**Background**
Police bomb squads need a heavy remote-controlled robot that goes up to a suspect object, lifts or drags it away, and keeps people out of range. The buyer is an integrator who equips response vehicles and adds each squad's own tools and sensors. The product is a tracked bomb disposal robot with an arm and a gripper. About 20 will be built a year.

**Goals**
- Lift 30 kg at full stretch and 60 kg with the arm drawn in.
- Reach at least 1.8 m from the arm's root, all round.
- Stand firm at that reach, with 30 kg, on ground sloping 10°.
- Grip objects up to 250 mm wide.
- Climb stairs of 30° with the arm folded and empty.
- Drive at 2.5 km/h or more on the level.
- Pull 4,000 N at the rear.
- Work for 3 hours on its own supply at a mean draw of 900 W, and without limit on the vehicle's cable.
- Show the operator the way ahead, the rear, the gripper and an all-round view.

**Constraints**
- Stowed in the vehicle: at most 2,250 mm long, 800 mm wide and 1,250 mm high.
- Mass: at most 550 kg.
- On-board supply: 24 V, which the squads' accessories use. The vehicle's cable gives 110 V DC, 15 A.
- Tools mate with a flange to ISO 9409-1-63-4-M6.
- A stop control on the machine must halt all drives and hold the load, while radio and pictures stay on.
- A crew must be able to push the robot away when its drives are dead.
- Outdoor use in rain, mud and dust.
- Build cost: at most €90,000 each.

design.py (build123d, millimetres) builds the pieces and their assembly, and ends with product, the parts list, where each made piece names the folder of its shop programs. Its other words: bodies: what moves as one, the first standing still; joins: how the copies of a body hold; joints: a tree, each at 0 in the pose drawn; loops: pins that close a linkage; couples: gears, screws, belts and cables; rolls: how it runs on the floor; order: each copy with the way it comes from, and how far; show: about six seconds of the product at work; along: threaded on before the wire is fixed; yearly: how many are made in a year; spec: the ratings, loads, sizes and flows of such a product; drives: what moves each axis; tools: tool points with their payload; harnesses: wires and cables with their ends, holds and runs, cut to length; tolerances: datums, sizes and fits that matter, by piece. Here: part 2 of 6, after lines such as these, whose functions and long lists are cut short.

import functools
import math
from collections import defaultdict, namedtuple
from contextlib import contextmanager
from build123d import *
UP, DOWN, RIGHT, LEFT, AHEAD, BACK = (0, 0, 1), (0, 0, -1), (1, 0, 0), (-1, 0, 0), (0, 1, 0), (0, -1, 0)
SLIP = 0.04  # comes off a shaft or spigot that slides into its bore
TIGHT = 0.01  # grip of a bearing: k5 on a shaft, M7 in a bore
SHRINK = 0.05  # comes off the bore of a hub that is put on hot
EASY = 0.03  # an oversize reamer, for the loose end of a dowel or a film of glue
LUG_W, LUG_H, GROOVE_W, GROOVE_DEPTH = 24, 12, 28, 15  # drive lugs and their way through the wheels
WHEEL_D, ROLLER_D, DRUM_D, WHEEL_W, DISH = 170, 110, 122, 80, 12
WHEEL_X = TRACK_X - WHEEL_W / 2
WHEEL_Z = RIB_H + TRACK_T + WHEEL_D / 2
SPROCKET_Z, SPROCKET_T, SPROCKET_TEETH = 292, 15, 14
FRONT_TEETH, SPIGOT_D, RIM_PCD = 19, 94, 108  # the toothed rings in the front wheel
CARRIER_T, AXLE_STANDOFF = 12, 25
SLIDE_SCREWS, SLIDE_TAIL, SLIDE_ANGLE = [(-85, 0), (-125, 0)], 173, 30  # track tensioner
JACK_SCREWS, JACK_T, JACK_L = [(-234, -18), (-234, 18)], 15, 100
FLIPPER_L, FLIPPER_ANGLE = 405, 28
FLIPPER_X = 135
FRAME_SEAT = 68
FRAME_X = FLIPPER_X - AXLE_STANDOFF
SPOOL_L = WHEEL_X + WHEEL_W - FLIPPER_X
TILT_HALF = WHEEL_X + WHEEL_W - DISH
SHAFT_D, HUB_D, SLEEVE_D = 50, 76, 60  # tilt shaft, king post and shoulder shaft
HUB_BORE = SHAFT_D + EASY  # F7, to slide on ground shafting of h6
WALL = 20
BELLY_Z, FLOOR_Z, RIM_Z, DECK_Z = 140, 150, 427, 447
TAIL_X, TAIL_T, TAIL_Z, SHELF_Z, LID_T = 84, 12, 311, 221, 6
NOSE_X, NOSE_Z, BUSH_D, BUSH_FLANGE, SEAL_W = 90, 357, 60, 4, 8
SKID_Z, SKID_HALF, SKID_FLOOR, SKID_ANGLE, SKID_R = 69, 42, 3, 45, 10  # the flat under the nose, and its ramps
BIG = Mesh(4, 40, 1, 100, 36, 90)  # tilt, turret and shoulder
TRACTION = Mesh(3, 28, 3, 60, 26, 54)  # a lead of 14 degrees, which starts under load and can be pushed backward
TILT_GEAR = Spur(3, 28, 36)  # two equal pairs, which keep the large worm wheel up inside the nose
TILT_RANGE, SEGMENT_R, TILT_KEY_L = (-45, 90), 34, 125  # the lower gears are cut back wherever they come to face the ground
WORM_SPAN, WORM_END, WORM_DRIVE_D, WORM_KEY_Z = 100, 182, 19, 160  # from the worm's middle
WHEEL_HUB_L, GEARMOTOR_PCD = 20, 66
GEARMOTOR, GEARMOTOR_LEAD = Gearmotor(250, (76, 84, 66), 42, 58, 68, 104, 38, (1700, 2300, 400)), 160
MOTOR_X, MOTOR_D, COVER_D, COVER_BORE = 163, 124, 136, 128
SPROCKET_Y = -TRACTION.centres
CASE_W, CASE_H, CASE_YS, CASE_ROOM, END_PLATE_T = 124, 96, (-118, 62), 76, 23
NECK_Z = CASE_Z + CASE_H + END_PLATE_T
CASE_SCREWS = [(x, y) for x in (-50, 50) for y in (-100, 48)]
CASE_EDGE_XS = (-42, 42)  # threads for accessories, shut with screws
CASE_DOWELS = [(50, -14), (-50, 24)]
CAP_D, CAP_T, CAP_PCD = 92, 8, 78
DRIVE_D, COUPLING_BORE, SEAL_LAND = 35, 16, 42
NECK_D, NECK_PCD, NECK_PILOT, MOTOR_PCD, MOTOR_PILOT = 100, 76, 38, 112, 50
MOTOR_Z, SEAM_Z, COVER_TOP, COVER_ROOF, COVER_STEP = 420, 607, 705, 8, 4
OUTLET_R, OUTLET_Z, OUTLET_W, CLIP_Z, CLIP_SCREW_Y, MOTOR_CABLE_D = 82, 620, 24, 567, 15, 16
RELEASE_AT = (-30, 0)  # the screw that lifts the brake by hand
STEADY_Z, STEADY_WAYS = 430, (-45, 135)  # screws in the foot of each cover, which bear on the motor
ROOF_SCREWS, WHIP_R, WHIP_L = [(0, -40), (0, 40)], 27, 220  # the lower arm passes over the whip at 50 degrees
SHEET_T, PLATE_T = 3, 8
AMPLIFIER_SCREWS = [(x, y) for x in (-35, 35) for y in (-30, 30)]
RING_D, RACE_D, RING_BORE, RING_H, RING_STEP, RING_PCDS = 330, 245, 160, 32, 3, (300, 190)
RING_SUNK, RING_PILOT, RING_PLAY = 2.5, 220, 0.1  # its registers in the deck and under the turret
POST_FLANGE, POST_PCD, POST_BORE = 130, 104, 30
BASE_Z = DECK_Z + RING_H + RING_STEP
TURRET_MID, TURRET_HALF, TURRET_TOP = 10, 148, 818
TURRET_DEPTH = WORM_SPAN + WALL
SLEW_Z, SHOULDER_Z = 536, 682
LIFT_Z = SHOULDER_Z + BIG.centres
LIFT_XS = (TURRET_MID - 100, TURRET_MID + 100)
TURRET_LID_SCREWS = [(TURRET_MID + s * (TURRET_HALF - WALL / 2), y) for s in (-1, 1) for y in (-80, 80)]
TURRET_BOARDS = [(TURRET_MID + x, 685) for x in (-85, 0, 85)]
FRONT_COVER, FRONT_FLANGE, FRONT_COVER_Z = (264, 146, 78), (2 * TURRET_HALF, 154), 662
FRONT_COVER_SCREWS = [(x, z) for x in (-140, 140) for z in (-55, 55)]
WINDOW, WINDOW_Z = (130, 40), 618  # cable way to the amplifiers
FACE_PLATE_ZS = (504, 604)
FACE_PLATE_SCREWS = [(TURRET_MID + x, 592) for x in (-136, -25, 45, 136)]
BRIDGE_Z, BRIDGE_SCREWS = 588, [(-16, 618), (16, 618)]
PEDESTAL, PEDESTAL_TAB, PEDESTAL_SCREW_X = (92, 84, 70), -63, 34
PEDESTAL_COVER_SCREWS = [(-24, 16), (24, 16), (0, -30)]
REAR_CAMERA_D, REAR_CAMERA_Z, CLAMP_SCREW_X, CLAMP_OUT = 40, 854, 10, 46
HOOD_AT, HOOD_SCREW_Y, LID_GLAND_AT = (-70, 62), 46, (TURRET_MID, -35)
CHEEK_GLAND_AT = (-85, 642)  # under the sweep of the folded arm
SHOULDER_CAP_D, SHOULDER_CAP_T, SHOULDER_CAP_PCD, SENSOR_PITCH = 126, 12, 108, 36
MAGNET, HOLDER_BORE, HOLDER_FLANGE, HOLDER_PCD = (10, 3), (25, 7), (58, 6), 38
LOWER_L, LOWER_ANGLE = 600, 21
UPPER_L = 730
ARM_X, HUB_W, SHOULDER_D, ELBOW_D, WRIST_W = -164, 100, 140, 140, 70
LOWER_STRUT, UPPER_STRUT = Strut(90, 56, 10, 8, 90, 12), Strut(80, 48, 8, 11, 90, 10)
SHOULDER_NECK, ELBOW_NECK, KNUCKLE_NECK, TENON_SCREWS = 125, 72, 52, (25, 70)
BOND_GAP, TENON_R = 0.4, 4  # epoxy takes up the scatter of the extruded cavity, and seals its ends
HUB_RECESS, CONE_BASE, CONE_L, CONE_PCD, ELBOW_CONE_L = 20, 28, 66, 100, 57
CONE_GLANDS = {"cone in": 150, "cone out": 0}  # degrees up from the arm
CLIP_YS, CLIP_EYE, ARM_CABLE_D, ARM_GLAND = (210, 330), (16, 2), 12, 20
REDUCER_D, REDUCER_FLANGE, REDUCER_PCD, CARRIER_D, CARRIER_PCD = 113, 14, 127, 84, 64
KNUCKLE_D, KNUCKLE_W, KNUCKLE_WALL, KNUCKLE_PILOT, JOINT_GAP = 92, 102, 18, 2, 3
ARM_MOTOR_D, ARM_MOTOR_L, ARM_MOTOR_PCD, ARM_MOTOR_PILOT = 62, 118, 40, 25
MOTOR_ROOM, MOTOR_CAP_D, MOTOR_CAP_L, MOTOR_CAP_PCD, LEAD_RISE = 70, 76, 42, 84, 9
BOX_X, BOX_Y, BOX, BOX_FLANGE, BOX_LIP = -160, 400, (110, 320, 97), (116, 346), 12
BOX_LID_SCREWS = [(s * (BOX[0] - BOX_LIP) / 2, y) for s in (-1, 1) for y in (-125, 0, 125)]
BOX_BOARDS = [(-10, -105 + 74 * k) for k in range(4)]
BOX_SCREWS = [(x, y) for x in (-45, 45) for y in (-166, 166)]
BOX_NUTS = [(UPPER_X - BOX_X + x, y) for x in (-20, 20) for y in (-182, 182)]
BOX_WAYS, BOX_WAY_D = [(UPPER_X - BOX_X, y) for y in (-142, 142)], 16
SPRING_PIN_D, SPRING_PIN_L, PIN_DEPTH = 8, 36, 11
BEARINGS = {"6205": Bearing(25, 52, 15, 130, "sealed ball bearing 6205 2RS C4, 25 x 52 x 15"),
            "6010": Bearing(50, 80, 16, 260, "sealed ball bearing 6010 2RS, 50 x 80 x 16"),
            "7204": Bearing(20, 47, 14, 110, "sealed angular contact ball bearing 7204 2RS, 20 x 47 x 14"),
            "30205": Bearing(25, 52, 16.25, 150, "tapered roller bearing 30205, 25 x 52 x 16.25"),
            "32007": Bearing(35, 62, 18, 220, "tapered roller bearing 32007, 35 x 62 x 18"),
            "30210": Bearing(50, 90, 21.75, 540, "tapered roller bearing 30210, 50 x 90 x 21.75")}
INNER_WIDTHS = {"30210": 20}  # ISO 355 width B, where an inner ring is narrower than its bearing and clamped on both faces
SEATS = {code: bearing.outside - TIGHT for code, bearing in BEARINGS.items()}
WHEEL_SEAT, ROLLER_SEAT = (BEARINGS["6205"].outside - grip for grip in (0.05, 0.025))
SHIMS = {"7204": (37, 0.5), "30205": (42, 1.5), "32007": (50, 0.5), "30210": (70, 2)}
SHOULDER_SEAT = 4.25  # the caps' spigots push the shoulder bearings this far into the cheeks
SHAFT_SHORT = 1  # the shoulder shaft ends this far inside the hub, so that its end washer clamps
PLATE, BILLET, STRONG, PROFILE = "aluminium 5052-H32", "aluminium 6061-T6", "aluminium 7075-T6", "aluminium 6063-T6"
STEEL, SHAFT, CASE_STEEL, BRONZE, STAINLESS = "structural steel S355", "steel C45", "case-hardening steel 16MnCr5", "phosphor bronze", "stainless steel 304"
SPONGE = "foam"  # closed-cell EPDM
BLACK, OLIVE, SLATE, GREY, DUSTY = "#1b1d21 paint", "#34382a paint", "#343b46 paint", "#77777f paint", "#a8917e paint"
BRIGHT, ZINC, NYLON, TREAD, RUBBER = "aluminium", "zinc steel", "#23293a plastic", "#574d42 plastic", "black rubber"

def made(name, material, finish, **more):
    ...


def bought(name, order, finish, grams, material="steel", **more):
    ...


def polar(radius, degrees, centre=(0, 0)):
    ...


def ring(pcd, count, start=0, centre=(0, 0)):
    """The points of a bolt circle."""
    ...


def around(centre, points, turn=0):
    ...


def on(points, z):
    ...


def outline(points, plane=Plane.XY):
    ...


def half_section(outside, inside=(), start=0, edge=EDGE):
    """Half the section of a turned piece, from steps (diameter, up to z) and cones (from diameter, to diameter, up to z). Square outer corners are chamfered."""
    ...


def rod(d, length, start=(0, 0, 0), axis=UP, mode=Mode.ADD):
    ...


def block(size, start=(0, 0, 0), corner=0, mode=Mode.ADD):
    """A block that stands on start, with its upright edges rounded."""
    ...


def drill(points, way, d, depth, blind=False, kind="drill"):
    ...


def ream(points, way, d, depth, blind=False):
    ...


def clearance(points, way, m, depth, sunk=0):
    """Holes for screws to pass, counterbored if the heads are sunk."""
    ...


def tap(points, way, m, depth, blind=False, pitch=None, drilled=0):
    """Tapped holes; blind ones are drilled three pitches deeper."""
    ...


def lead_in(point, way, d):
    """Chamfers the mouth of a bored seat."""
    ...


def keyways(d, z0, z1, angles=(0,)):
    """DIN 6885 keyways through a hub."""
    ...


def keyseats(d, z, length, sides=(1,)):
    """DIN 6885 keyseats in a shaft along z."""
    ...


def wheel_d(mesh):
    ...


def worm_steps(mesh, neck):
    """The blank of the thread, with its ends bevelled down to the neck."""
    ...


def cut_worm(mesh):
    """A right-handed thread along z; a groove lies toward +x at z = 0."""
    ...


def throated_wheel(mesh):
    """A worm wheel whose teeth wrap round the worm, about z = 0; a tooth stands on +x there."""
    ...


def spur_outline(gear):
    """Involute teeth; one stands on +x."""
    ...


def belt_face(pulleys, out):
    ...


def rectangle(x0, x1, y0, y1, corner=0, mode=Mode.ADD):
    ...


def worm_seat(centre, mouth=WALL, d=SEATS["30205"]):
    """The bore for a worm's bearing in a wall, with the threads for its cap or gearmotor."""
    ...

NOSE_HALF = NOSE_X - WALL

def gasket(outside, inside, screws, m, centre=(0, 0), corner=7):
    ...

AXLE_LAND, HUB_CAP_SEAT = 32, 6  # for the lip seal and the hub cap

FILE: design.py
def rim(d, z=0):
    """A wheel's tread, with the groove for the track's lugs."""
    return [(d, z + (WHEEL_W - GROOVE_W) / 2), (d - 2 * GROOVE_DEPTH, z + (WHEEL_W + GROOVE_W) / 2), (d, z + WHEEL_W)]


INNER_DISH = DISH - SEAL_W - 1


def hub_bore(dish_d, seat):
    """From the hull outward: a shallow dish, a seat for the lip seal and a bearing, a seat for a bearing and the hub cap, and a deep dish."""
    bearing = BEARINGS["6205"]
    return [(dish_d, dish_d - 8, INNER_DISH), (seat, DISH + bearing.width), (bearing.outside - 6, WHEEL_W - DISH - HUB_CAP_SEAT - bearing.width), (seat, WHEEL_W - DISH), (dish_d - 8, dish_d, WHEEL_W)]


WHEEL_DISH, WHEEL_HOLE_PCD, WHEEL_HOLE_D = 132, 90, 22
DRUM_L = (WHEEL_W - SPROCKET_T) / 2


@made("Road wheel", BILLET, DUSTY)
def make_road_wheel():
    with BuildPart() as p:
        revolve(half_section(rim(WHEEL_D), hub_bore(WHEEL_DISH, WHEEL_SEAT), edge=1), Axis.Z)
        drill(on(ring(WHEEL_HOLE_PCD, 6), WHEEL_W - DISH), DOWN, WHEEL_HOLE_D, WHEEL_W - DISH - INNER_DISH)
    return p.part


@made("Front wheel", SHAFT, DUSTY)
def make_front_wheel():
    """The first road wheel and, inside it, the pulley of the front track. Each end takes a toothed ring and a rim."""
    groove_d, shoulder, tread = WHEEL_D - 2 * GROOVE_DEPTH, DRUM_L + SPROCKET_T, (WHEEL_W + GROOVE_W) / 2
    with BuildPart() as p:
        outside = [(SPIGOT_D - SLIP, shoulder), (groove_d, tread), (WHEEL_D, WHEEL_W), (groove_d, SPOOL_L - WHEEL_W), (WHEEL_D, SPOOL_L - tread), (groove_d, SPOOL_L - shoulder), (SPIGOT_D - SLIP, SPOOL_L - DISH)]
        floor = DISH + BEARINGS["6010"].width
        inside = [(SEATS["6010"], floor), (BEARINGS["6010"].outside - 6, SPOOL_L - floor), (SEATS["6010"], SPOOL_L - DISH)]
        revolve(half_section(outside, inside, start=DISH, edge=1), Axis.Z)
        tap(on(ring(RIM_PCD, 6), shoulder), UP, 8, 16, blind=True)
        tap(on(ring(RIM_PCD, 6), SPOOL_L - shoulder), DOWN, 8, 16, blind=True)
    return p.part


@made("Front wheel rim", SHAFT, DUSTY)
def make_front_wheel_rim():
    with BuildPart() as p:
        revolve(half_section([rim(WHEEL_D)[0], (WHEEL_D - 2 * GROOVE_DEPTH, DRUM_L)], [(WHEEL_DISH, WHEEL_DISH - 8, DISH), (SPIGOT_D, DRUM_L)], edge=1), Axis.Z)
        clearance(on(ring(RIM_PCD, 6), DRUM_L), DOWN, 8, DRUM_L - DISH)
    return p.part


def toothed_plate(d, teeth, bore):
    """Takes the track's lugs in the groove of a wheel of the diameter d."""
    tip, root = d / 2 - 1, d / 2 - LUG_H - 1
    with BuildSketch(mode=Mode.PRIVATE) as s:
        Circle(tip)
        Circle(bore / 2, mode=Mode.SUBTRACT)
        with PolarLocations(0, teeth):
            Polygon((root, -5.5), (tip + 1, -9.5), (tip + 1, 9.5), (root, 5.5), align=None, mode=Mode.SUBTRACT)
    return s.sketch


@made("Front sprocket", STEEL, "blackened steel")
def make_front_sprocket():  # one is driven by the main track, the other drives the front track
    with BuildPart() as p:
        extrude(toothed_plate(WHEEL_D, FRONT_TEETH, SPIGOT_D + 0.4), SPROCKET_T)
        clearance(on(ring(RIM_PCD, 6), SPROCKET_T), DOWN, 8, SPROCKET_T)
    return p.part


@made("Roller", SHAFT, DUSTY)
def make_roller():
    with BuildPart() as p:
        revolve(half_section(rim(ROLLER_D), hub_bore(72, ROLLER_SEAT), edge=1), Axis.Z)
    return p.part


@made("Hub cap", BILLET, DUSTY)
def make_hub_cap():
    seat = BEARINGS["6205"].outside
    with BuildPart() as p:
        revolve(half_section([(seat + 0.03, 0), (seat + 4, DISH)], [(seat - 5, DISH - 1.5), (0, DISH)], start=0.5 - HUB_CAP_SEAT), Axis.Z)
    return p.part


WASHER_T = 5


def end_washer(d, m):
    with BuildPart() as p:
        rod(d, WASHER_T)
        clearance([(0, 0, WASHER_T)], DOWN, m, WASHER_T)
    return p.part


@made("Axle washer", STEEL, ZINC)
def make_axle_washer():
    return end_washer(32, 10)


@made("Shaft washer", STEEL, ZINC)
def make_shaft_washer():
    return end_washer(SLEEVE_D - 1, 12)


@made("Sprocket", "wear steel 450 HB", "blackened steel")
def make_sprocket():
    with BuildPart() as p:
        extrude(toothed_plate(DRUM_D, SPROCKET_TEETH, DRIVE_D), SPROCKET_T)
        keyways(DRIVE_D, 0, SPROCKET_T)
    return p.part


@made("Sprocket drum", BILLET, DUSTY)
def make_sprocket_drum():
    with BuildPart() as p:
        revolve(half_section([(DRUM_D, (WHEEL_W - GROOVE_W) / 2), (DRUM_D - 2 * GROOVE_DEPTH, DRUM_L)], [(84, 76, DISH), (DRIVE_D, DRUM_L)], edge=1), Axis.Z)
        keyways(DRIVE_D, DISH, DRUM_L)
    return p.part


@made("Front track frame", STEEL, BLACK)
def make_front_track_frame():
    with BuildPart() as p:
        with BuildSketch():
            add(belt_face([(0, 0, WHEEL_Z - SKID_Z + SHEET_T), (FLIPPER_L, 0, 38)], 0))
            Circle(FRAME_SEAT / 2, mode=Mode.SUBTRACT)
        extrude(amount=CARRIER_T)
        tap(on(around((FLIPPER_L, 0), SLIDE_SCREWS), CARRIER_T), DOWN, 10, CARRIER_T)
        tap(on(around((FLIPPER_L, 0), JACK_SCREWS), CARRIER_T), DOWN, 8, CARRIER_T)
    return p.part


FRAME_HUB_X = NOSE_X + BUSH_FLANGE + 0.5
FRAME_HUB_L = FLIPPER_X + DISH - FRAME_HUB_X
FRAME_KEY_X, WHEEL_KEY_L = FRAME_HUB_X + FRAME_HUB_L / 2, 50


@made("Frame hub", STEEL, BLACK)
def make_frame_hub():
    with BuildPart() as p:
        revolve(half_section([(FRAME_SEAT - 0.3, FRAME_X - FRAME_HUB_X), (HUB_D, FRAME_HUB_L - 4), (SLEEVE_D + 2, FRAME_HUB_L)], [(HUB_BORE, FRAME_HUB_L)]), Axis.Z)
        keyways(SHAFT_D, 0, FRAME_HUB_L, (0, 180))
    return p.part


@made("Jack block", STEEL, ZINC)
def make_jack_block():
    x, length = JACK_SCREWS[0][0], 22
    with BuildPart() as p:
        block((length, 56, JACK_T), (x, 0, 0), 3)
        clearance(on(JACK_SCREWS, JACK_T), DOWN, 8, JACK_T)
        tap([(x - length / 2, 0, JACK_T / 2)], RIGHT, 8, length)
    return p.part


SECTOR_L = 2 * (NOSE_HALF - BUSH_FLANGE - TILT_GEAR.face) - 0.5  # leaves the end play
TILT_GEAR_X = (SECTOR_L + TILT_GEAR.face) / 2


@made("Tilt shaft", "hardened shaft steel", "steel")
def make_tilt_shaft():
    with BuildPart() as p:
        revolve(half_section([(SHAFT_D, TILT_HALF)], start=-TILT_HALF), Axis.Z)
        keyseats(SHAFT_D, 0, TILT_KEY_L, (1, -1))
        for s in (-1, 1):
            keyseats(SHAFT_D, s * FRAME_KEY_X, WHEEL_KEY_L, (1, -1))
            tap([(0, 0, s * TILT_HALF)], (0, 0, -s), 12, 24, blind=True)
    return p.part


@made("Sector shaft", "hardened shaft steel", "steel")
def make_sector_shaft():
    with BuildPart() as p:
        revolve(half_section([(SHAFT_D, NOSE_X + 1)], start=-NOSE_X - 1), Axis.Z)
        keyseats(SHAFT_D, 0, TILT_KEY_L, (1, -1))
    return p.part


def tilt_gear(teeth):
    half = TILT_GEAR.face / 2
    with BuildPart() as p:
        extrude(teeth, half, both=True)
        rod(SLEEVE_D, TILT_GEAR.face, (0, 0, -half), mode=Mode.SUBTRACT)
        revolve(half_section([(SLEEVE_D + 6, half)], [(HUB_BORE, half)], start=-half), Axis.Z)
        keyways(SHAFT_D, -half, half, (0, 180))
    return p.part


@made("Tilt gear", CASE_STEEL, "steel")
def make_tilt_gear():
    return tilt_gear(spur_outline(TILT_GEAR))


@made("Tilt segment", CASE_STEEL, "steel")
def make_tilt_segment():
    first, last = (270 - angle for angle in TILT_RANGE[::-1])
    start, end = polar(SEGMENT_R, first), polar(SEGMENT_R, last)
    with BuildSketch() as s:
        add(spur_outline(TILT_GEAR))
        with BuildLine():
            CenterArc((0, 0), SEGMENT_R, first, last - first)
            Polyline(end, polar(wheel_d(TILT_GEAR), last + 90, end), polar(wheel_d(TILT_GEAR), first - 90, start), start)
        make_face(mode=Mode.INTERSECT)
    return tilt_gear(s.sketch)


@made("Tilt spacer", SHAFT, "steel")
def make_tilt_spacer():
    with BuildPart() as p:
        revolve(half_section([(SLEEVE_D + 4, SECTOR_L)], [(SHAFT_D + 0.2, SECTOR_L)]), Axis.Z)
        keyways(SHAFT_D, 0, SECTOR_L, (0, 180))
    return p.part


@made("Tilt bush", BRONZE, "bronze")
def make_tilt_bush():
    with BuildPart() as p:
        revolve(half_section([(BUSH_D + 0.09, 0), (2 * SEGMENT_R, BUSH_FLANGE)], [(SHAFT_D + 0.14, BUSH_FLANGE)], start=SEAL_W - WALL), Axis.Z)
    return p.part


@made("Tilt washer", "acetal (POM)", "black plastic")
def make_tilt_washer():  # takes the front track's side thrust, and keeps grit off the seal
    return plain_ring(HUB_D, SHAFT_D + 0.5, BUSH_FLANGE)


@made("Bearing spacer", BILLET, BRIGHT)
def make_bearing_spacer():  # reaches through the front wall from the tilt gearbox's spigot to the worm's bearing
    return sleeve(BEARINGS["30205"].outside - 0.3, BEARINGS["30205"].outside - 7, WALL)


# ---------------------------------------------------------------- Worm gear of the tilt, the turret and the shoulder
# Worms and wheels come from a gear maker as matched sets, with their ends and bores finished:
# the worm case-hardened and thread-ground, the wheel of CuSn12Ni, throated with that worm's hob.

SET_SCREW_Z = (BIG.face + WHEEL_HUB_L) / 2


def worm_set(mesh, part):
    return f"{part} of a matched worm gear set DIN 3975, centres {mesh.centres}, module {mesh.module}, {mesh.teeth}:{mesh.starts}"


@bought("Worm", worm_set(BIG, "ground worm shaft"), "steel", 1500)
def make_worm():
    bearing, neck, seat = BEARINGS["30205"], 29, WORM_SPAN + 1
    collar_d, collar_l = 31.8, 8  # the cones' abutment is 31 at least, and 32 passes the wheel's throat
    with BuildPart() as p:
        steps = [(bearing.bore + TIGHT, -seat), (collar_d, collar_l - seat), *worm_steps(BIG, neck), (neck, seat - collar_l), (collar_d, seat), (bearing.bore + TIGHT, seat + bearing.width + 1), (WORM_DRIVE_D - SLIP, WORM_END)]
        revolve(half_section(steps, start=-seat - bearing.width, edge=0.3), Axis.Z)
        keyseats(WORM_DRIVE_D, WORM_KEY_Z, 36)
        cut_worm(BIG)
    return p.part


@bought("Worm wheel", worm_set(BIG, "throated wheel"), "bronze", 6200, BRONZE)
def make_worm_wheel():
    end = BIG.face / 2 + WHEEL_HUB_L
    with BuildPart() as p:
        add(throated_wheel(BIG))
        rod(HUB_D - 4, 2 * BIG.face, (0, 0, -BIG.face), mode=Mode.SUBTRACT)
        revolve(half_section([(HUB_D, end)], [(HUB_BORE, end)], start=-BIG.face / 2), Axis.Z)
        keyways(SHAFT_D, -BIG.face / 2, end, (0, 180))
        tap([(0, HUB_D / 2, SET_SCREW_Z)], BACK, 8, (HUB_D - SHAFT_D) / 2 + 1)
    return p.part


SECTOR_BACK, SECTOR_SEAT, SECTOR_FLANGE, RIVET_D = 6, 100, (138, 10), 10
SECTOR_RIVETS, SECTOR_SCREW_Z = [polar(59, angle) for angle in range(-70, 71, 35)], -24
TILT_SECTOR = worm_set(BIG, "throated half wheel, riveted to a 42CrMo4 hub,")


def open_side():
    """Cuts away the half of the tilt's worm wheel that would meet the tilt shaft."""
    block((200, 200, 2 * BIG.face), (SECTOR_BACK - 100, 0, -BIG.face), mode=Mode.SUBTRACT)


@bought("Tilt sector", TILT_SECTOR, "bronze", 1700, BRONZE)
def make_tilt_sector():
    with BuildPart() as p:
        add(throated_wheel(BIG))
        open_side()
        rod(SECTOR_SEAT, 2 * BIG.face, (0, 0, -BIG.face), mode=Mode.SUBTRACT)
        ream(on(SECTOR_RIVETS, BIG.face / 2), DOWN, RIVET_D, BIG.face)
    return p.part


@bought("Tilt sector hub", TILT_SECTOR, "steel", 2050)
def make_tilt_sector_hub():
    half = BIG.face / 2
    with BuildPart() as p:
        rod(SECTOR_SEAT, BIG.face, (0, 0, -half))
        rod(*SECTOR_FLANGE, (0, 0, half))
        open_side()
        rod(HUB_D - 4, 2 * BIG.face, (0, 0, -BIG.face), mode=Mode.SUBTRACT)
        revolve(half_section([(HUB_D, SECTOR_L / 2)], [(HUB_BORE, SECTOR_L / 2)], start=-SECTOR_L / 2), Axis.Z)
        keyways(SHAFT_D, -SECTOR_L / 2, SECTOR_L / 2, (0, 180))
        tap([(0, HUB_D / 2, SECTOR_SCREW_Z)], BACK, 6, 15)
        for point in on(SECTOR_RIVETS, -half):
            rod(RIVET_D, BIG.face, point)
            rod(1.5 * RIVET_D, 4, point, DOWN)
    return p.part


WORM_CAP_T = 8
WORM_SPIGOT = WALL - 1 - BEARINGS["30205"].width


@made("Worm cap", BILLET, BRIGHT)
def make_worm_cap():
    seat = BEARINGS["30205"].outside
    with BuildPart() as p:
        revolve(half_section([(seat - SLIP, 0), (80, WORM_CAP_T)], [(seat - 7, 1), (0, WORM_CAP_T)], start=SHIMS["30205"][1] - WORM_SPIGOT), Axis.Z)
        clearance(on(ring(GEARMOTOR_PCD, 4, 45), WORM_CAP_T), DOWN, 6, WORM_CAP_T)
    return p.part


# ---------------------------------------------------------------- Traction drives

@made("Gear case", BILLET, BLACK)
def make_gear_case():
    """About the worm's axis, with the sprocket shaft at z = 0."""
    with BuildPart() as p:
        with BuildSketch():
            rectangle(-CASE_W / 2, CASE_W / 2, *CASE_YS, 6)
            rectangle(-CASE_ROOM / 2, CASE_ROOM / 2, CASE_YS[0] + 9, 36, 12, Mode.SUBTRACT)
        extrude(amount=CASE_H / 2, both=True)
        rod(SEATS["32007"], CASE_W, (-CASE_W / 2, SPROCKET_Y, 0), RIGHT, Mode.SUBTRACT)
        for s in (-1, 1):
            lead_in((s * CASE_W / 2, SPROCKET_Y, 0), (-s, 0, 0), SEATS["32007"])
            tap([(s * CASE_W / 2, y, z) for y, z in ring(CAP_PCD, 4, 45, (SPROCKET_Y, 0))], (-s, 0, 0), 6, 15, blind=True)
            ream(on(CASE_DOWELS, s * CASE_H / 2), (0, 0, -s), 6, 11, blind=True)
        clearance(on(CASE_SCREWS, CASE_H / 2), DOWN, 10, CASE_H)
    return p.part


CASE_EDGE_Y = CASE_YS[0] - 10
CASE_EDGE_SCREWS = [(x, CASE_EDGE_Y, END_PLATE_T / 2) for x in CASE_EDGE_XS]


def end_plate(top):
    """Closes the gear case and carries a bearing of the worm."""
    bearing = BEARINGS["7204"]
    face, inward = (0, UP) if top else (END_PLATE_T, DOWN)
    with BuildPart() as p:
        with BuildSketch():
            rectangle(-CASE_W / 2, CASE_W / 2, CASE_EDGE_Y, CASE_YS[1], 6)
        extrude(amount=END_PLATE_T)
        rod(SEATS["7204"], bearing.width + (0 if top else SHIMS["7204"][1]), (0, 0, face), inward, Mode.SUBTRACT)
        rod(NECK_PILOT, END_PLATE_T if top else bearing.width + 2, (0, 0, face), inward, Mode.SUBTRACT)
        lead_in((0, 0, face), inward, SEATS["7204"])
        clearance(on(CASE_SCREWS, face), inward, 10, END_PLATE_T)
        ream(on(CASE_DOWELS, face), inward, 6 + EASY, 11, blind=True)
        tap(CASE_EDGE_SCREWS, AHEAD, 5, 11, blind=True)
        if top:
            tap(on(ring(NECK_PCD, 4, 45), face), inward, 8, END_PLATE_T)
            tap([(0, SPROCKET_Y - 25, face)], inward, 12, END_PLATE_T, pitch=1.5)  # oil filler and breather
    return p.part


@made("Case top", BILLET, BRIGHT)
def make_case_top():
    return end_plate(True)


@made("Case bottom", BILLET, BRIGHT)
def make_case_bottom():
    return end_plate(False)


def case_cap(inside, shim=0):
    bearing = BEARINGS["32007"]
    with BuildPart() as p:
        revolve(half_section([(bearing.outside - SLIP, 0), (CAP_D, CAP_T)], inside, start=DRIVE_SPAN + shim - CASE_W / 2), Axis.Z)
        clearance(on(ring(CAP_PCD, 4, 45), CAP_T), DOWN, 6, CAP_T)
    return p.part


@made("Blind cap", BILLET, BLACK)
def make_blind_cap():
    return case_cap([(55, 1), (0, CAP_T)], SHIMS["32007"][1])


@made("Seal cap", BILLET, BRIGHT)
def make_seal_cap():
    return case_cap([(55, -3), (48, 0), (55, CAP_T)])


COUPLING_Z, COUPLING_L, COUPLING_SEAT = 64, 59, 29  # from the sprocket's axis
COUPLING_KEY_Z, COUPLING_KEY_L = COUPLING_Z + COUPLING_SEAT / 2, 25
DRUM_AT = WHEEL_X - MOTOR_X
DRIVE_SPAN = CASE_ROOM / 2 + BEARINGS["32007"].width
DRIVE_END = DRUM_AT + WHEEL_W - DISH
DRIVE_KEYS, DRIVE_KEY_L = (12, DRUM_AT + WHEEL_W / 2), 40


@bought("Traction worm", worm_set(TRACTION, "ground worm shaft"), "steel", 750)
def make_traction_worm():
    bearing, neck = BEARINGS["7204"], 28
    with BuildPart() as p:
        steps = [(bearing.bore + TIGHT, -CASE_H / 2), *worm_steps(TRACTION, neck), (neck, CASE_H / 2), (bearing.bore + TIGHT, COUPLING_Z), (COUPLING_BORE - SLIP, COUPLING_Z + COUPLING_SEAT)]
        revolve(half_section(steps, start=-CASE_H / 2 - bearing.width), Axis.Z)
        keyseats(COUPLING_BORE, COUPLING_KEY_Z, COUPLING_KEY_L)
        cut_worm(TRACTION)
    return p.part


@bought("Traction worm wheel", worm_set(TRACTION, "throated wheel"), "bronze", 1400, BRONZE)
def make_traction_worm_wheel():
    hub_d, end = 56, CASE_ROOM / 2
    with BuildPart() as p:
        add(throated_wheel(TRACTION))
        rod(hub_d - 4, 2 * TRACTION.face, (0, 0, -TRACTION.face), mode=Mode.SUBTRACT)
        revolve(half_section([(hub_d, end - 3), (47, end)], [(DRIVE_D - SHRINK, end)], start=-TRACTION.face / 2), Axis.Z)
        keyways(DRIVE_D, -TRACTION.face / 2, end)
    return p.part


@made("Sprocket shaft", "alloy steel 42CrMo4", "blackened steel")
def make_sprocket_shaft():
    with BuildPart() as p:
        steps = [(DRIVE_D + TIGHT, -CASE_ROOM / 2), (43, -TRACTION.face / 2), (DRIVE_D + TIGHT, DRIVE_SPAN), (DRIVE_D + TIGHT, DRIVE_D - SLIP, DRIVE_SPAN + 2), (DRIVE_D - SLIP, DRIVE_END - 1)]
        revolve(half_section(steps, start=-DRIVE_SPAN), Axis.Z)
        for z in DRIVE_KEYS:
            keyseats(DRIVE_D, z, DRIVE_KEY_L)
        tap([(0, 0, DRIVE_END - 1)], DOWN, 12, 24, blind=True)
    return p.part


def sleeve(d, bore, length):
    with BuildPart() as p:
        revolve(half_section([(d, length)], [(bore, length)]), Axis.Z)
    return p.part


@made("Seal sleeve", STAINLESS, "stainless steel")
def make_seal_sleeve():
    return sleeve(SEAL_LAND, DRIVE_D + 0.1, DRUM_AT + DISH - DRIVE_SPAN)


@made("Coupling", SHAFT, "blackened steel")
def make_coupling():
    with BuildPart() as p:
        revolve(half_section([(29, COUPLING_L)], [(COUPLING_BORE, COUPLING_L)]), Axis.Z)
        keyways(COUPLING_BORE, 0, COUPLING_L)
    return p.part


NECK_L, NECK_FLANGE, NECK_SCREW_Z = MOTOR_Z - NECK_Z, 12, 24


@made("Motor neck", BILLET, BLACK)
def make_motor_neck():
    with BuildPart() as p:
        outside = [(NECK_PILOT - SLIP, 0), (NECK_D, NECK_L - NECK_FLANGE), (COVER_D, NECK_L - COVER_STEP), (COVER_BORE - 0.2, NECK_L)]
        revolve(half_section(outside, [(32, NECK_L - 4), (MOTOR_PILOT, NECK_L)], start=-4), Axis.Z)
        clearance(on(ring(NECK_PCD, 4, 45), NECK_L), DOWN, 8, NECK_L, sunk=NECK_L - NECK_SCREW_Z)
        clearance(on(ring(MOTOR_PCD, 4, 45), NECK_L), DOWN, 6, NECK_FLANGE)
    return p.part


COVER_Z, COVER_LAP = MOTOR_Z - COVER_STEP, (COVER_D + COVER_BORE) / 2
CLIP_SEAT = math.sqrt((COVER_D / 2) ** 2 - CLIP_SCREW_Y ** 2)


@made("Motor cover", BILLET, SLATE)
def make_motor_cover():
    length = SEAM_Z - COVER_Z
    with BuildPart() as p:
        revolve(half_section([(COVER_D, length), (COVER_LAP - 0.2, length + COVER_STEP)], [(COVER_BORE, length + COVER_STEP)]), Axis.Z)
        tap([(COVER_D / 2, s * CLIP_SCREW_Y, CLIP_Z - COVER_Z + s * 20) for s in (-1, 1)], LEFT, 4, 7)
        for angle in STEADY_WAYS:
            tap([(*polar(COVER_D / 2, angle), STEADY_Z - COVER_Z)], (*polar(-1, angle), 0), 5, 5)
        drill([(COVER_D / 2, 0, COVER_STEP + 2)], LEFT, 4, 5)  # drain
    return p.part


NOTCH_W = OUTLET_W + 0.5


@made("Motor cover cap", BILLET, SLATE)
def make_motor_cover_cap():
    length, groove_w, groove_pitch = COVER_TOP - SEAM_Z, 5, 15
    grooves = [step for k in range(1, 5) for step in ((COVER_D, k * groove_pitch), (COVER_D - 2, k * groove_pitch + groove_w))]
    with BuildPart() as p:
        outside = grooves + [(COVER_D, length - 8), (COVER_D, COVER_D - 4, length - 3), (COVER_D - 4, COVER_D - 14, length)]
        revolve(half_section(outside, [(COVER_LAP, COVER_STEP + 1), (COVER_BORE, length - COVER_ROOF), (0, length)]), Axis.Z)
        with BuildSketch(Plane.YZ.offset(COVER_D / 2)):
            SlotCenterToCenter(2 * (OUTLET_Z + OUTLET_W / 2 - SEAM_Z), NOTCH_W, rotation=90)  # the motor's cable outlet fills it
        extrude(amount=-10, mode=Mode.SUBTRACT)
        clearance(on(ROOF_SCREWS, length), DOWN, 5, COVER_ROOF, sunk=4)
        tap([(WHIP_R, 0, length)], DOWN, 8, COVER_ROOF)
        tap([(*RELEASE_AT, length)], DOWN, 16, COVER_ROOF, pitch=1.5)
    return p.part


CLIP_TOP, CLIP_SUNK = OUTLET_R + 12, 11.5


@made("Motor cable clip", BILLET, BRIGHT)
def make_motor_cable_clip():
    length = 60
    with BuildPart() as p:
        with BuildSketch():
            rectangle(COVER_BORE / 2 - 4, CLIP_TOP, -21, 21, 2)
            Circle(COVER_D / 2, mode=Mode.SUBTRACT)
        extrude(amount=length / 2, both=True)
        drill([(OUTLET_R, 0, length / 2)], DOWN, MOTOR_CABLE_D, length)
        clearance([(CLIP_TOP, s * CLIP_SCREW_Y, s * 20) for s in (-1, 1)], LEFT, 4, CLIP_TOP - CLIP_SEAT + 1, sunk=CLIP_SUNK)
    return p.part


# ---------------------------------------------------------------- Turret

TURRET_XS = (TURRET_MID - TURRET_HALF, TURRET_MID + TURRET_HALF)
POST_FLANGE_T, LEAD_WAY = 14, 24
MOTOR_LEADS = [(LIFT_XS[0], LIFT_Z - GEARMOTOR_LEAD), (BIG.centres - GEARMOTOR_LEAD, SLEW_Z), (LIFT_XS[1], LIFT_Z - GEARMOTOR_LEAD)]


@made("King post", SHAFT, "blackened steel")
def make_king_post():  # carries the standing worm wheel; the cables pass through it
    seat = SLEW_Z - BIG.face / 2 - DECK_Z
    top = seat + BIG.face + WHEEL_HUB_L + 1
    with BuildPart() as p:
        revolve(half_section([(SHAFT_D - SLIP, 0), (POST_FLANGE, POST_FLANGE_T), (66, seat), (SHAFT_D - SLIP, top)], [(POST_BORE, top)], start=-6, edge=1), Axis.Z)
        keyseats(SHAFT_D, SLEW_Z - DECK_Z + WHEEL_HUB_L / 2, WHEEL_KEY_L, (1, -1))
        clearance(on(ring(POST_PCD, 6), 0), UP, 10, POST_FLANGE_T)
    return p.part


@made("Turret base", PLATE, OLIVE)
def make_turret_base():
    with BuildPart() as p:
        with BuildSketch():
            rectangle(*TURRET_XS, -TURRET_DEPTH, TURRET_DEPTH)
            Circle(45, mode=Mode.SUBTRACT)
        extrude(amount=WALL)
        rod(RING_PILOT + RING_PLAY, RING_SUNK, mode=Mode.SUBTRACT)
        clearance(on(ring(RING_PCDS[1], 8, 22.5), WALL), DOWN, 10, WALL, sunk=8)
    return p.part


WORM_SEATS = [(BIG.centres, SLEW_Z)] + [(x, LIFT_Z) for x in LIFT_XS]


def turret_wall(outer_face):
    with BuildPart(mode=Mode.PRIVATE) as p:
        with BuildSketch():
            rectangle(*TURRET_XS, BASE_Z + WALL, TURRET_TOP)
        extrude(amount=WALL)
        for centre in WORM_SEATS:
            worm_seat(centre, outer_face)
    return p.part


@made("Turret back", PLATE, BLACK)
def make_turret_back():
    with BuildPart() as p:
        add(turret_wall(WALL))
        drill(on(MOTOR_LEADS + [(TURRET_MID, LIFT_Z)], WALL), DOWN, LEAD_WAY, WALL)  # cable ways
        tap(on(FACE_PLATE_SCREWS + BRIDGE_SCREWS, WALL), DOWN, 5, WALL)
        tap([(TURRET_MID, LIFT_Z + PEDESTAL_TAB, WALL)], DOWN, 8, WALL)
        clearance([(TURRET_MID + s * PEDESTAL_SCREW_X, LIFT_Z, WALL) for s in (-1, 1)], DOWN, 6, WALL)
    return p.part


@made("Turret front", PLATE, BLACK)
def make_turret_front():
    with BuildPart() as p:
        add(turret_wall(0))
        block((*WINDOW, WALL), (TURRET_MID, WINDOW_Z, 0), 15, Mode.SUBTRACT)
        tap(on([q for centre in TURRET_BOARDS for q in around(centre, [(y, x) for x, y in AMPLIFIER_SCREWS])], 0), UP, 3, 9, blind=True)
        tap(on(around((TURRET_MID, FRONT_COVER_Z), FRONT_COVER_SCREWS), 0), UP, 5, 12, blind=True)
    return p.part


@made("Turret cheek", PLATE, BLACK)
def make_turret_cheek():
    with BuildPart() as p:
        with BuildSketch():
            rectangle(-WORM_SPAN, WORM_SPAN, BASE_Z + WALL, TURRET_TOP)
            with Locations((0, SHOULDER_Z)):
                Circle(SEATS["30210"] / 2, mode=Mode.SUBTRACT)
        extrude(amount=WALL)
        lead_in((0, SHOULDER_Z, 0), UP, SEATS["30210"])
        tap(on(ring(SHOULDER_CAP_PCD, 4, 45, (0, SHOULDER_Z)), 0), UP, 6, WALL)
        tap([(*CHEEK_GLAND_AT, 0)], UP, ARM_GLAND, WALL, pitch=1.5)
        tap([(y, TURRET_TOP, WALL / 2) for _, y in TURRET_LID_SCREWS[:2]], BACK, 6, 14, blind=True)
    return p.part

@made("Turret lid", PLATE, BLACK)
def make_turret_lid():
    with BuildPart() as p:
        with BuildSketch():
            rectangle(TURRET_XS[0] - 16, TURRET_XS[1], 0.5 - TURRET_DEPTH, TURRET_DEPTH - 0.5, 4)
        extrude(amount=LID_T)
        clearance(on(TURRET_LID_SCREWS, LID_T), DOWN, 6, LID_T)
        tap(on(around(HOOD_AT, [(0, -HOOD_SCREW_Y), (0, HOOD_SCREW_Y)]), LID_T), DOWN, 5, LID_T)
        tap(on([LID_GLAND_AT, HOOD_AT], LID_T), DOWN, 12, LID_T, pitch=1.5)
    return p.part


@made("Turret lid gasket", SPONGE, RUBBER)
def make_turret_lid_gasket():
    return gasket((2 * TURRET_HALF, 2 * TURRET_DEPTH - 1), (2 * (TURRET_HALF - WALL), 2 * WORM_SPAN), TURRET_LID_SCREWS, 6, (TURRET_MID, 0))


SKIN, EAR_T, INSERT = 3, 5, (5.6, 6)  # printed covers


@made("Breather hood", "PA12", NYLON)
def make_breather_hood():
    width, depth, height = 104, 76, 50
    roof = lambda t: outline([(t - width / 2, -t), (width / 2 - t, -t), (width / 2 - t, 22 - t / 2), (28 - t / 2, height - t), (-10, height - t), (t - width / 2, 36 - t)], Plane.XZ)
    with BuildPart() as p:
        extrude(roof(0), depth / 2, both=True)
        fillet(p.edges().filter_by(lambda e: e.center().Z > 1), 5)
        block((20, 2 * HOOD_SCREW_Y + 14, EAR_T), corner=6)
        extrude(roof(SKIN), depth / 2 - SKIN, both=True, mode=Mode.SUBTRACT)
        for x in (-28, 28):
            block((24, 10, 8), (x, depth / 2, 0), mode=Mode.SUBTRACT)
        clearance([(0, s * HOOD_SCREW_Y, EAR_T) for s in (-1, 1)], DOWN, 5, EAR_T)
    return p.part


def room(size):
    return size[0] - 2 * SKIN, size[1] - 2 * SKIN


def cover(size, flange):
    """A thin-walled box with rounded edges, open at z = 0, where its flange lies on a gasket."""
    with BuildPart(mode=Mode.PRIVATE) as p:
        block(size, corner=10)
        fillet(p.edges().group_by(Axis.Z)[-1], 6)
        block((*flange, EAR_T), corner=8)
        block((*room(size), size[2] - SKIN), corner=10 - SKIN, mode=Mode.SUBTRACT)
    return p.part


SENSOR_GLAND_AT = (-FRONT_COVER[0] / 2, 10, 52)


@made("Amplifier cover", "PA12", NYLON)
def make_amplifier_cover():
    with BuildPart() as p:
        add(cover(FRONT_COVER, FRONT_FLANGE))
        drill([SENSOR_GLAND_AT], RIGHT, 12.5, SKIN)
        clearance(on(FRONT_COVER_SCREWS, EAR_T), DOWN, 5, EAR_T)
    return p.part


@made("Amplifier cover gasket", SPONGE, RUBBER)
def make_amplifier_cover_gasket():
    return gasket(FRONT_FLANGE, room(FRONT_COVER), FRONT_COVER_SCREWS, 5)


FACE_PLATE_T = 2


@made("Face plate", PLATE, BRIGHT)
def make_face_plate():
    with BuildPart() as p:
        with BuildSketch():
            rectangle(*TURRET_XS, *FACE_PLATE_ZS, 4)
            rectangle(BIG.centres - GEARMOTOR.case[1] / 2 - 2, 2 * TURRET_HALF, BASE_Z, SLEW_Z + GEARMOTOR.case[0] / 2 + 2, 8, Mode.SUBTRACT)
            with Locations(MOTOR_LEADS[1]):
                Circle(18, mode=Mode.SUBTRACT)
        extrude(amount=FACE_PLATE_T)
        clearance(on(FACE_PLATE_SCREWS, FACE_PLATE_T), DOWN, 5, FACE_PLATE_T)
    return p.part


PEDESTAL_ROOM = (36, 46)


@made("Camera pedestal", BILLET, BRIGHT)
def make_camera_pedestal():
    """Carries the rear camera, and houses the video switch."""
    width, height, depth = PEDESTAL
    with BuildPart() as p:
        with BuildSketch() as s:
            RectangleRounded(width, height, 28)
            rectangle(-32, 32, PEDESTAL_TAB - 21, 0, 4)
            fillet(s.vertices().filter_by(lambda v: abs(abs(v.X) - 32) < 0.1 and -height / 2 < v.Y < -20), 8)
            RectangleRounded(*PEDESTAL_ROOM, 8, mode=Mode.SUBTRACT)
        extrude(amount=depth)
        clearance([(0, PEDESTAL_TAB, depth)], DOWN, 8, depth, sunk=36)
        tap(on(PEDESTAL_COVER_SCREWS, depth), DOWN, 4, 10, blind=True)
        tap([(s * PEDESTAL_SCREW_X, 0, 0) for s in (-1, 1)], UP, 6, 14, blind=True)
        tap([(s * CLAMP_SCREW_X, height / 2, CLAMP_OUT) for s in (-1, 1)], BACK, 4, 12, blind=True)
    return p.part


@made("Pedestal cover", PLATE, SLATE)
def make_pedestal_cover():
    with BuildPart() as p:
        block((60, 74, SHEET_T), corner=16)
        clearance(on(PEDESTAL_COVER_SCREWS, SHEET_T), DOWN, 4, SHEET_T)
    return p.part


CLAMP_FOOT, CLAMP_PEAK = LIFT_Z + PEDESTAL[1] / 2 - REAR_CAMERA_Z, 40


@made("Camera clamp", BILLET, BRIGHT)
def make_camera_clamp():
    r = REAR_CAMERA_D / 2 + 6
    with BuildPart() as p:
        with BuildSketch():
            Circle(r)
            Polygon(polar(r, 35), (5, CLAMP_PEAK), (-5, CLAMP_PEAK), polar(r, 145), align=None)
            Polygon(polar(r, 200), (-17, CLAMP_FOOT), (17, CLAMP_FOOT), polar(r, -20), align=None)
            Circle(REAR_CAMERA_D / 2, mode=Mode.SUBTRACT)
        extrude(amount=WALL / 2, both=True)
        tap([(0, CLAMP_PEAK, 0)], BACK, 5, CLAMP_PEAK - REAR_CAMERA_D / 2 + 1)
        clearance([(s * CLAMP_SCREW_X, CLAMP_PEAK, 0) for s in (-1, 1)], BACK, 4, CLAMP_PEAK - CLAMP_FOOT, sunk=CLAMP_PEAK - CLAMP_FOOT - 5)
    return p.part


INNER_RING_SUNK = SHOULDER_SEAT + BEARINGS["30210"].width - INNER_WIDTHS["30210"]
SHAFT_XS = (ARM_X - HUB_W + HUB_RECESS + SHAFT_SHORT, TURRET_XS[1] - INNER_RING_SUNK)
HOLDER_SCREWS = ring(HOLDER_PCD, 4, 45)
HUB_KEY_X, HUB_KEY_L = ARM_X - (HUB_W - HUB_RECESS) / 2 + 1, 70
LIFT_KEY_XS = (LIFT_XS[0] + WHEEL_HUB_L, LIFT_XS[1] - WHEEL_HUB_L)  # these keys reach on into the distance tube


@made("Shoulder shaft", "hardened shaft steel", "steel")
def make_shoulder_shaft():
    with BuildPart() as p:
        revolve(half_section([(SHAFT_D, SHAFT_XS[1])], start=SHAFT_XS[0]), Axis.Z)
        for x in (HUB_KEY_X, *LIFT_KEY_XS):
            keyseats(SHAFT_D, x, HUB_KEY_L, (1, -1))
        tap([(0, 0, SHAFT_XS[0])], UP, 12, 24, blind=True)
        drill([(0, 0, SHAFT_XS[1])], DOWN, *HOLDER_BORE, blind=True)
        tap(on(HOLDER_SCREWS, SHAFT_XS[1]), DOWN, 4, 10, blind=True)
    return p.part


@made("Magnet holder", BILLET, BRIGHT)
def make_magnet_holder():  # the shoulder shaft's end collar, which also keeps the angle sensor's magnet away from the steel
    (bore, depth), (d, t) = HOLDER_BORE, HOLDER_FLANGE
    with BuildPart() as p:
        revolve(half_section([(bore - 0.1, 0), (d, t)], [(0, t - MAGNET[1]), (MAGNET[0] + 0.1, t)], start=1 - depth), Axis.Z)
        clearance(on(HOLDER_SCREWS, t), DOWN, 4, t, sunk=4)
    return p.part


SHOULDER_SPACER_L = TURRET_HALF - SHOULDER_SEAT - BEARINGS["30210"].width - (LIFT_XS[1] - TURRET_MID) - BIG.face / 2


@made("Shoulder spacer", STAINLESS, "stainless steel")
def make_shoulder_spacer():
    with BuildPart() as p:
        rod(SLEEVE_D, SHOULDER_SPACER_L)
        drill([(0, 0, 0)], UP, SHAFT_D + 0.5, SHOULDER_SPACER_L)
    return p.part


WHEEL_TUBE_L = LIFT_XS[1] - LIFT_XS[0] - BIG.face - 2 * WHEEL_HUB_L


@made("Shoulder distance tube", SHAFT, "blackened steel")
def make_shoulder_distance_tube():  # carries the bearings' preload from wheel to wheel
    with BuildPart() as p:
        revolve(half_section([(HUB_D - 6, WHEEL_TUBE_L)], [(HUB_BORE, WHEEL_TUBE_L)]), Axis.Z)
        keyways(SHAFT_D, 0, WHEEL_TUBE_L, (0, 180))
    return p.part


@made("Shoulder sleeve", STAINLESS, "stainless steel")
def make_shoulder_sleeve():
    return sleeve(SLEEVE_D, SHAFT_D + 0.1, TURRET_XS[0] + INNER_RING_SUNK - ARM_X)


def shoulder_cap(inside, sensor=False):
    with BuildPart() as p:
        revolve(half_section([(BEARINGS["30210"].outside - SLIP, 0), (SHOULDER_CAP_D, SHOULDER_CAP_T)], inside, start=SHIMS["30210"][1] * sensor - SHOULDER_SEAT), Axis.Z)
        clearance(on(ring(SHOULDER_CAP_PCD, 4, 45), SHOULDER_CAP_T), DOWN, 6, SHOULDER_CAP_T, sunk=6)
        if sensor:
            tap(on(ring(SENSOR_PITCH, 2, 90), SHOULDER_CAP_T), DOWN, 4, SHOULDER_CAP_T - 2)
    return p.part


@made("Shoulder seal cap", BILLET, BLACK)
def make_shoulder_seal_cap():
    return shoulder_cap([(80, 0), (68, 4), (75, SHOULDER_CAP_T)])


@made("Shoulder sensor cap", BILLET, BLACK)
def make_shoulder_sensor_cap():
    return shoulder_cap([(80, 2), (20, SHOULDER_CAP_T)], sensor=True)


# ---------------------------------------------------------------- Arm
# Hubs are drawn with the joint's axis along z and the link along x.

def strut_section(strut):
    """A square aluminium profile with two T-slots in each face: its outline and its cavity."""
    half, mouth, lip, room, depth = strut.size / 2, strut.slot / 2, 4, strut.slot / 2 + 4, strut.depth
    face = [(half, -half + 2)]
    for y in (-half / 2, half / 2):
        face += [(half, y - mouth), (half - lip, y - mouth), (half - lip, y - room), (half - depth, y - room), (half - depth, y + room), (half - lip, y + room), (half - lip, y + mouth), (half, y + mouth)]
    face.append((half, half - 2))
    c = strut.cavity / 2
    return [q for a, b in ((1, 0), (0, 1), (-1, 0), (0, -1)) for q in [(a * x - b * y, b * x + a * y) for x, y in face]], [(-c, -c), (c, -c), (c, c), (-c, c)]


def strut_bar(strut, length, far_side=-1):
    """Along z, with its top toward +y, and the holes for the screws of a tenon at each end."""
    outside, cavity = strut_section(strut)
    extrude(outline(outside), length)
    extrude(outline(cavity), length, mode=Mode.SUBTRACT)
    for side, zs in ((-1, TENON_SCREWS), (far_side, [length - z for z in TENON_SCREWS])):
        clearance([(0, side * strut.size / 2, z) for z in zs], (0, -side, 0), strut.screw, (strut.size - strut.cavity) / 2)


LOWER_BAR_L, UPPER_BAR_L = LOWER_L - SHOULDER_NECK - ELBOW_NECK, UPPER_L - 2 * KNUCKLE_NECK
CLIP_SCREW = (26, -9, 0)


@made("Lower arm", PROFILE, "#c9c6b4 paint")
def make_lower_arm():
    with BuildPart() as p:
        strut_bar(LOWER_STRUT, LOWER_BAR_L)
        tap([(LOWER_STRUT.size / 2, CLIP_SCREW[1], y - SHOULDER_NECK) for y in CLIP_YS], LEFT, 4, 11, blind=True)
    return p.part


@made("Upper arm", PROFILE, "#c9c6b4 paint")
def make_upper_arm():
    with BuildPart() as p:
        strut_bar(UPPER_STRUT, UPPER_BAR_L, 1)
        drill([(0, UPPER_STRUT.size / 2, BOX_Y + y - KNUCKLE_NECK) for _, y in BOX_WAYS], BACK, BOX_WAY_D, (UPPER_STRUT.size - UPPER_STRUT.cavity) / 2)
    return p.part


def tenon(strut, neck, z, side=-1):
    """The square plug that goes into a profile's cavity, with its lead-in and its two threads."""
    half, end = strut.cavity / 2 - BOND_GAP, neck + strut.tenon
    with BuildPart(mode=Mode.PRIVATE) as plug:
        with BuildSketch(Plane.YZ.offset(neck)), Locations((0, z)):
            RectangleRounded(2 * half, 2 * half, TENON_R)
        extrude(amount=strut.tenon)
        for s in (-1, 1):
            extrude(outline([(end - 3, s * (half + 1)), (end + 1, s * (half - 3)), (end + 1, s * (half + 1))], Plane.XY.offset(z)), half + 1, both=True, mode=Mode.SUBTRACT)
    add(plug.part)
    tap([(neck + x, side * half, z) for x in TENON_SCREWS], (0, -side, 0), strut.screw, 2 * strut.screw - 2, blind=True)


@made("Shoulder hub", STRONG, BLACK)
def make_shoulder_hub():
    half = LOWER_STRUT.size / 2 + 1
    with BuildPart() as p:
        with BuildSketch():
            Circle(SHOULDER_D / 2)
            Polygon(polar(SHOULDER_D / 2, -78), (SHOULDER_NECK, -half), (SHOULDER_NECK, half), polar(SHOULDER_D / 2, 78), align=None)
            Circle(HUB_BORE / 2, mode=Mode.SUBTRACT)
        extrude(amount=HUB_W)
        rod(HUB_D, HUB_RECESS, mode=Mode.SUBTRACT)
        lead_in((0, 0, HUB_W), DOWN, HUB_BORE)
        tenon(LOWER_STRUT, SHOULDER_NECK, HUB_W / 2)
        keyways(SHAFT_D, HUB_RECESS, HUB_W, (0, 180))
        tap(on(ring(CONE_PCD, 2, 90), 0), UP, 6, 14, blind=True)
    return p.part


CONE_SCREW_Z = 20


@made("Shoulder cone", BILLET, BLACK)
def make_shoulder_cone():
    with BuildPart() as p:
        revolve(half_section([(HUB_D - 0.2, 0), (SHOULDER_D, CONE_BASE), (SHOULDER_D, 56, CONE_L)], [(HUB_D - 6, 44), (0, CONE_L)], start=-4), Axis.Z)
        clearance(on(ring(CONE_PCD, 2, 90), CONE_L), DOWN, 6, CONE_L, sunk=CONE_L - CONE_SCREW_Z)
        for angle in CONE_GLANDS.values():
            tap([(*polar(SHOULDER_D / 2, -angle), CONE_BASE / 2)], (*polar(-1, -angle), 0), ARM_GLAND, 14, pitch=1.5, drilled=(SHOULDER_D - HUB_D) / 2 + 5)
    return p.part


CASE_PINS, CARRIER_PINS = ring(REDUCER_PCD, 2), ring(CARRIER_PCD, 3, 90)  # carry the reducers' torque
ELBOW_SCREWS, WRIST_SCREWS, CARRIER_BOLTS = ring(REDUCER_PCD, 10, 90), ring(REDUCER_PCD, 6, 90), ring(CARRIER_PCD, 6)
ELBOW_RING_W = HUB_W - REDUCER_FLANGE


@made("Elbow ring", STRONG, BLACK)
def make_elbow_ring():
    """Takes a reducer from each side."""
    half = LOWER_STRUT.size / 2 + 1
    with BuildPart() as p:
        with BuildSketch():
            Circle(ELBOW_D / 2)
            Polygon(polar(ELBOW_D / 2, -68), (ELBOW_NECK, -half), (ELBOW_NECK, half), polar(ELBOW_D / 2, 68), align=None)
            Circle(REDUCER_D / 2, mode=Mode.SUBTRACT)
        extrude(amount=ELBOW_RING_W)
        tenon(LOWER_STRUT, ELBOW_NECK, HUB_W / 2, 1)
        for z, inward in ((0, UP), (ELBOW_RING_W, DOWN)):
            lead_in((0, 0, z), inward, REDUCER_D)
            tap(on(ELBOW_SCREWS, z), inward, 6, 16, blind=True)
            drill(on(CASE_PINS, z), inward, SPRING_PIN_D, SPRING_PIN_L - REDUCER_FLANGE + 1, blind=True)
    return p.part


CAP_SCREWS, CAP_SCREW_Z = ring(REDUCER_PCD, 2, 90), 4


def reducer_cap(outside, depth):
    length = outside[-1][-1]
    with BuildPart() as p:
        revolve(half_section(outside, [(CARRIER_D + 2, depth), (0, length)]), Axis.Z)
        clearance(on(CAP_SCREWS, length), DOWN, 6, length, sunk=length - CAP_SCREW_Z)
    return p.part


@made("Elbow cone", BILLET, BLACK)
def make_elbow_cone():
    return reducer_cap([(ELBOW_D, 8), (ELBOW_D, 36, ELBOW_CONE_L)], 22)


@made("Wrist cap", BILLET, BLACK)
def make_wrist_cap():
    return reducer_cap([(ELBOW_D, 8), (ELBOW_D, 96, 16)], 12)


@made("Knuckle", STRONG, SLATE)
def make_knuckle():
    """Each end of the upper arm: the barrel that holds the joint's motor."""
    half = UPPER_STRUT.size / 2
    with BuildPart() as p:
        rod(KNUCKLE_D, KNUCKLE_W)
        extrude(outline([polar(KNUCKLE_D / 2, -83), (KNUCKLE_NECK, -half), (KNUCKLE_NECK, half), polar(KNUCKLE_D / 2, 83)]), UPPER_STRUT.size)
        tenon(UPPER_STRUT, KNUCKLE_NECK, half)
        rod(CARRIER_D, KNUCKLE_PILOT, mode=Mode.SUBTRACT)
        rod(ARM_MOTOR_PILOT, KNUCKLE_WALL, mode=Mode.SUBTRACT)
        rod(MOTOR_ROOM, KNUCKLE_W, (0, 0, KNUCKLE_WALL), mode=Mode.SUBTRACT)
        rod(24, KNUCKLE_W, (29, LEAD_RISE, KNUCKLE_WALL), mode=Mode.SUBTRACT)  # the lead slides in along this channel
        tap(on(ring(CARRIER_PCD, 6), KNUCKLE_PILOT), UP, 8, KNUCKLE_WALL - KNUCKLE_PILOT - 0.01, blind=True)
        drill(on(CARRIER_PINS, KNUCKLE_PILOT), UP, SPRING_PIN_D, PIN_DEPTH + 1, blind=True)
        clearance(on(ring(ARM_MOTOR_PCD, 3, 30), KNUCKLE_PILOT), UP, 5, KNUCKLE_WALL - KNUCKLE_PILOT, sunk=8)
        tap(on(ring(MOTOR_CAP_PCD, 3, 60), KNUCKLE_W), DOWN, 4, 10, blind=True)
        end = KNUCKLE_NECK + UPPER_STRUT.tenon
        drill([(end, LEAD_RISE, half)], LEFT, 14, end - MOTOR_ROOM / 2 + 5)  # the motor's lead
    return p.part


@made("Input link", SHAFT, "steel")
def make_input_link():  # turns the input of the elbow's outer reducer with that of the inner one
    half = INPUT_BORE + 0.5
    with BuildPart() as p:
        revolve(half_section([(ARM_SHAFT_D - SLIP, half)], start=-half), Axis.Z)
        block((2, ARM_SHAFT_D, 2 * half), (ARM_SHAFT_FLAT + 1 - SLIP, 0, -half), mode=Mode.SUBTRACT)
    return p.part


MOTOR_CAP_FLANGE = 5


@made("Arm motor cap", BILLET, SLATE)
def make_arm_motor_cap():
    with BuildPart() as p:
        outside = [(MOTOR_ROOM - 0.1, 0), (KNUCKLE_D, MOTOR_CAP_FLANGE), (MOTOR_CAP_D, MOTOR_CAP_L - 6), (MOTOR_CAP_D, MOTOR_CAP_D - 10, MOTOR_CAP_L)]
        revolve(half_section(outside, [(ARM_MOTOR_D + 3, MOTOR_CAP_L - 6), (0, MOTOR_CAP_L)], start=-3), Axis.Z)
        clearance(on(ring(MOTOR_CAP_PCD, 3, 60), 0), UP, 4, MOTOR_CAP_FLANGE)
    return p.part


@made("Cable clip", "PA12", NYLON)
def make_cable_clip():
    with BuildPart() as p:
        with BuildSketch():
            rectangle(0, CLIP_SCREW[0], CLIP_SCREW[1] - 6, CLIP_EYE[1] + ARM_CABLE_D / 2 + 4, 3)
            with Locations(CLIP_EYE):
                Circle(ARM_CABLE_D / 2, mode=Mode.SUBTRACT)
        extrude(amount=7, both=True)
        clearance([CLIP_SCREW], LEFT, 4, CLIP_SCREW[0])
    return p.part


@made("Arm box base", PLATE, BLACK)
def make_arm_box_base():
    with BuildPart() as p:
        with BuildSketch():
            rectangle(-BOX_FLANGE[0] / 2, BOX[0] / 2 + 14, -BOX[1] / 2 - 32, BOX[1] / 2 + 32, 8)
        extrude(amount=LID_T)
        drill(on(BOX_WAYS, LID_T), DOWN, BOX_WAY_D, LID_T)
        clearance(on(BOX_NUTS, LID_T), DOWN, 6, LID_T)
        tap(on(BOX_SCREWS, LID_T), DOWN, 5, LID_T)
        tap(on([q for centre in BOX_BOARDS for q in around(centre, AMPLIFIER_SCREWS)], LID_T), DOWN, 3, LID_T)
    return p.part


BOX_GLANDS = {"trunk": (ARM_GLAND, ARM_CABLE_D, (-BOX[0] / 2, -135, 62), LEFT), "head": (12, 7, (32, -BOX[1] / 2, 20), BACK), "post": (12, 6, (10, -BOX[1] / 2, 62), BACK),
              "wrist": (16, 10, (-28, BOX[1] / 2, 42), AHEAD), "eye": (12, 5, (-28, BOX[1] / 2, 70), AHEAD)}  # thread, cable, place, way out
MICROPHONE_AT = (-BOX[0] / 2, 40, 66)


@made("Arm box", "PA12", NYLON)
def make_arm_box():
    """The wall round the amplifiers of the elbow, the wrist and the jaws. It stays on the arm with all its cables."""
    lip_t = 10
    with BuildPart() as p:
        block(BOX, corner=10)
        block((*BOX_FLANGE, EAR_T), corner=8)
        block((*room(BOX), BOX[2] - lip_t), corner=10 - SKIN, mode=Mode.SUBTRACT)
        block((BOX[0] - 2 * BOX_LIP, BOX[1] - 2 * BOX_LIP, BOX[2]), corner=7, mode=Mode.SUBTRACT)
        for m, _, point, out in BOX_GLANDS.values():
            rod(m + 0.5, SKIN, point, tuple(-Vector(out)), Mode.SUBTRACT)
        rod(12.5, SKIN, MICROPHONE_AT, RIGHT, Mode.SUBTRACT)
        drill(on(BOX_SCREWS, EAR_T), DOWN, 6, EAR_T)
        drill(on(BOX_LID_SCREWS, BOX[2]), DOWN, INSERT[0], INSERT[1] + 1, blind=True)
    return p.part


@made("Arm box lid", PLATE, SLATE)
def make_arm_box_lid():
    with BuildPart() as p:
        block((*BOX[:2], SHEET_T), corner=10)
        clearance(on(BOX_LID_SCREWS, SHEET_T), DOWN, 4, SHEET_T)
    return p.part


@made("Arm box lid gasket", SPONGE, RUBBER)
def make_arm_box_lid_gasket():
    return gasket(BOX[:2], [side - 2 * BOX_LIP for side in BOX[:2]], BOX_LID_SCREWS, 4)


@made("Arm box gasket", SPONGE, RUBBER)
def make_arm_box_gasket():
    return gasket(BOX_FLANGE, room(BOX), BOX_SCREWS, 5)
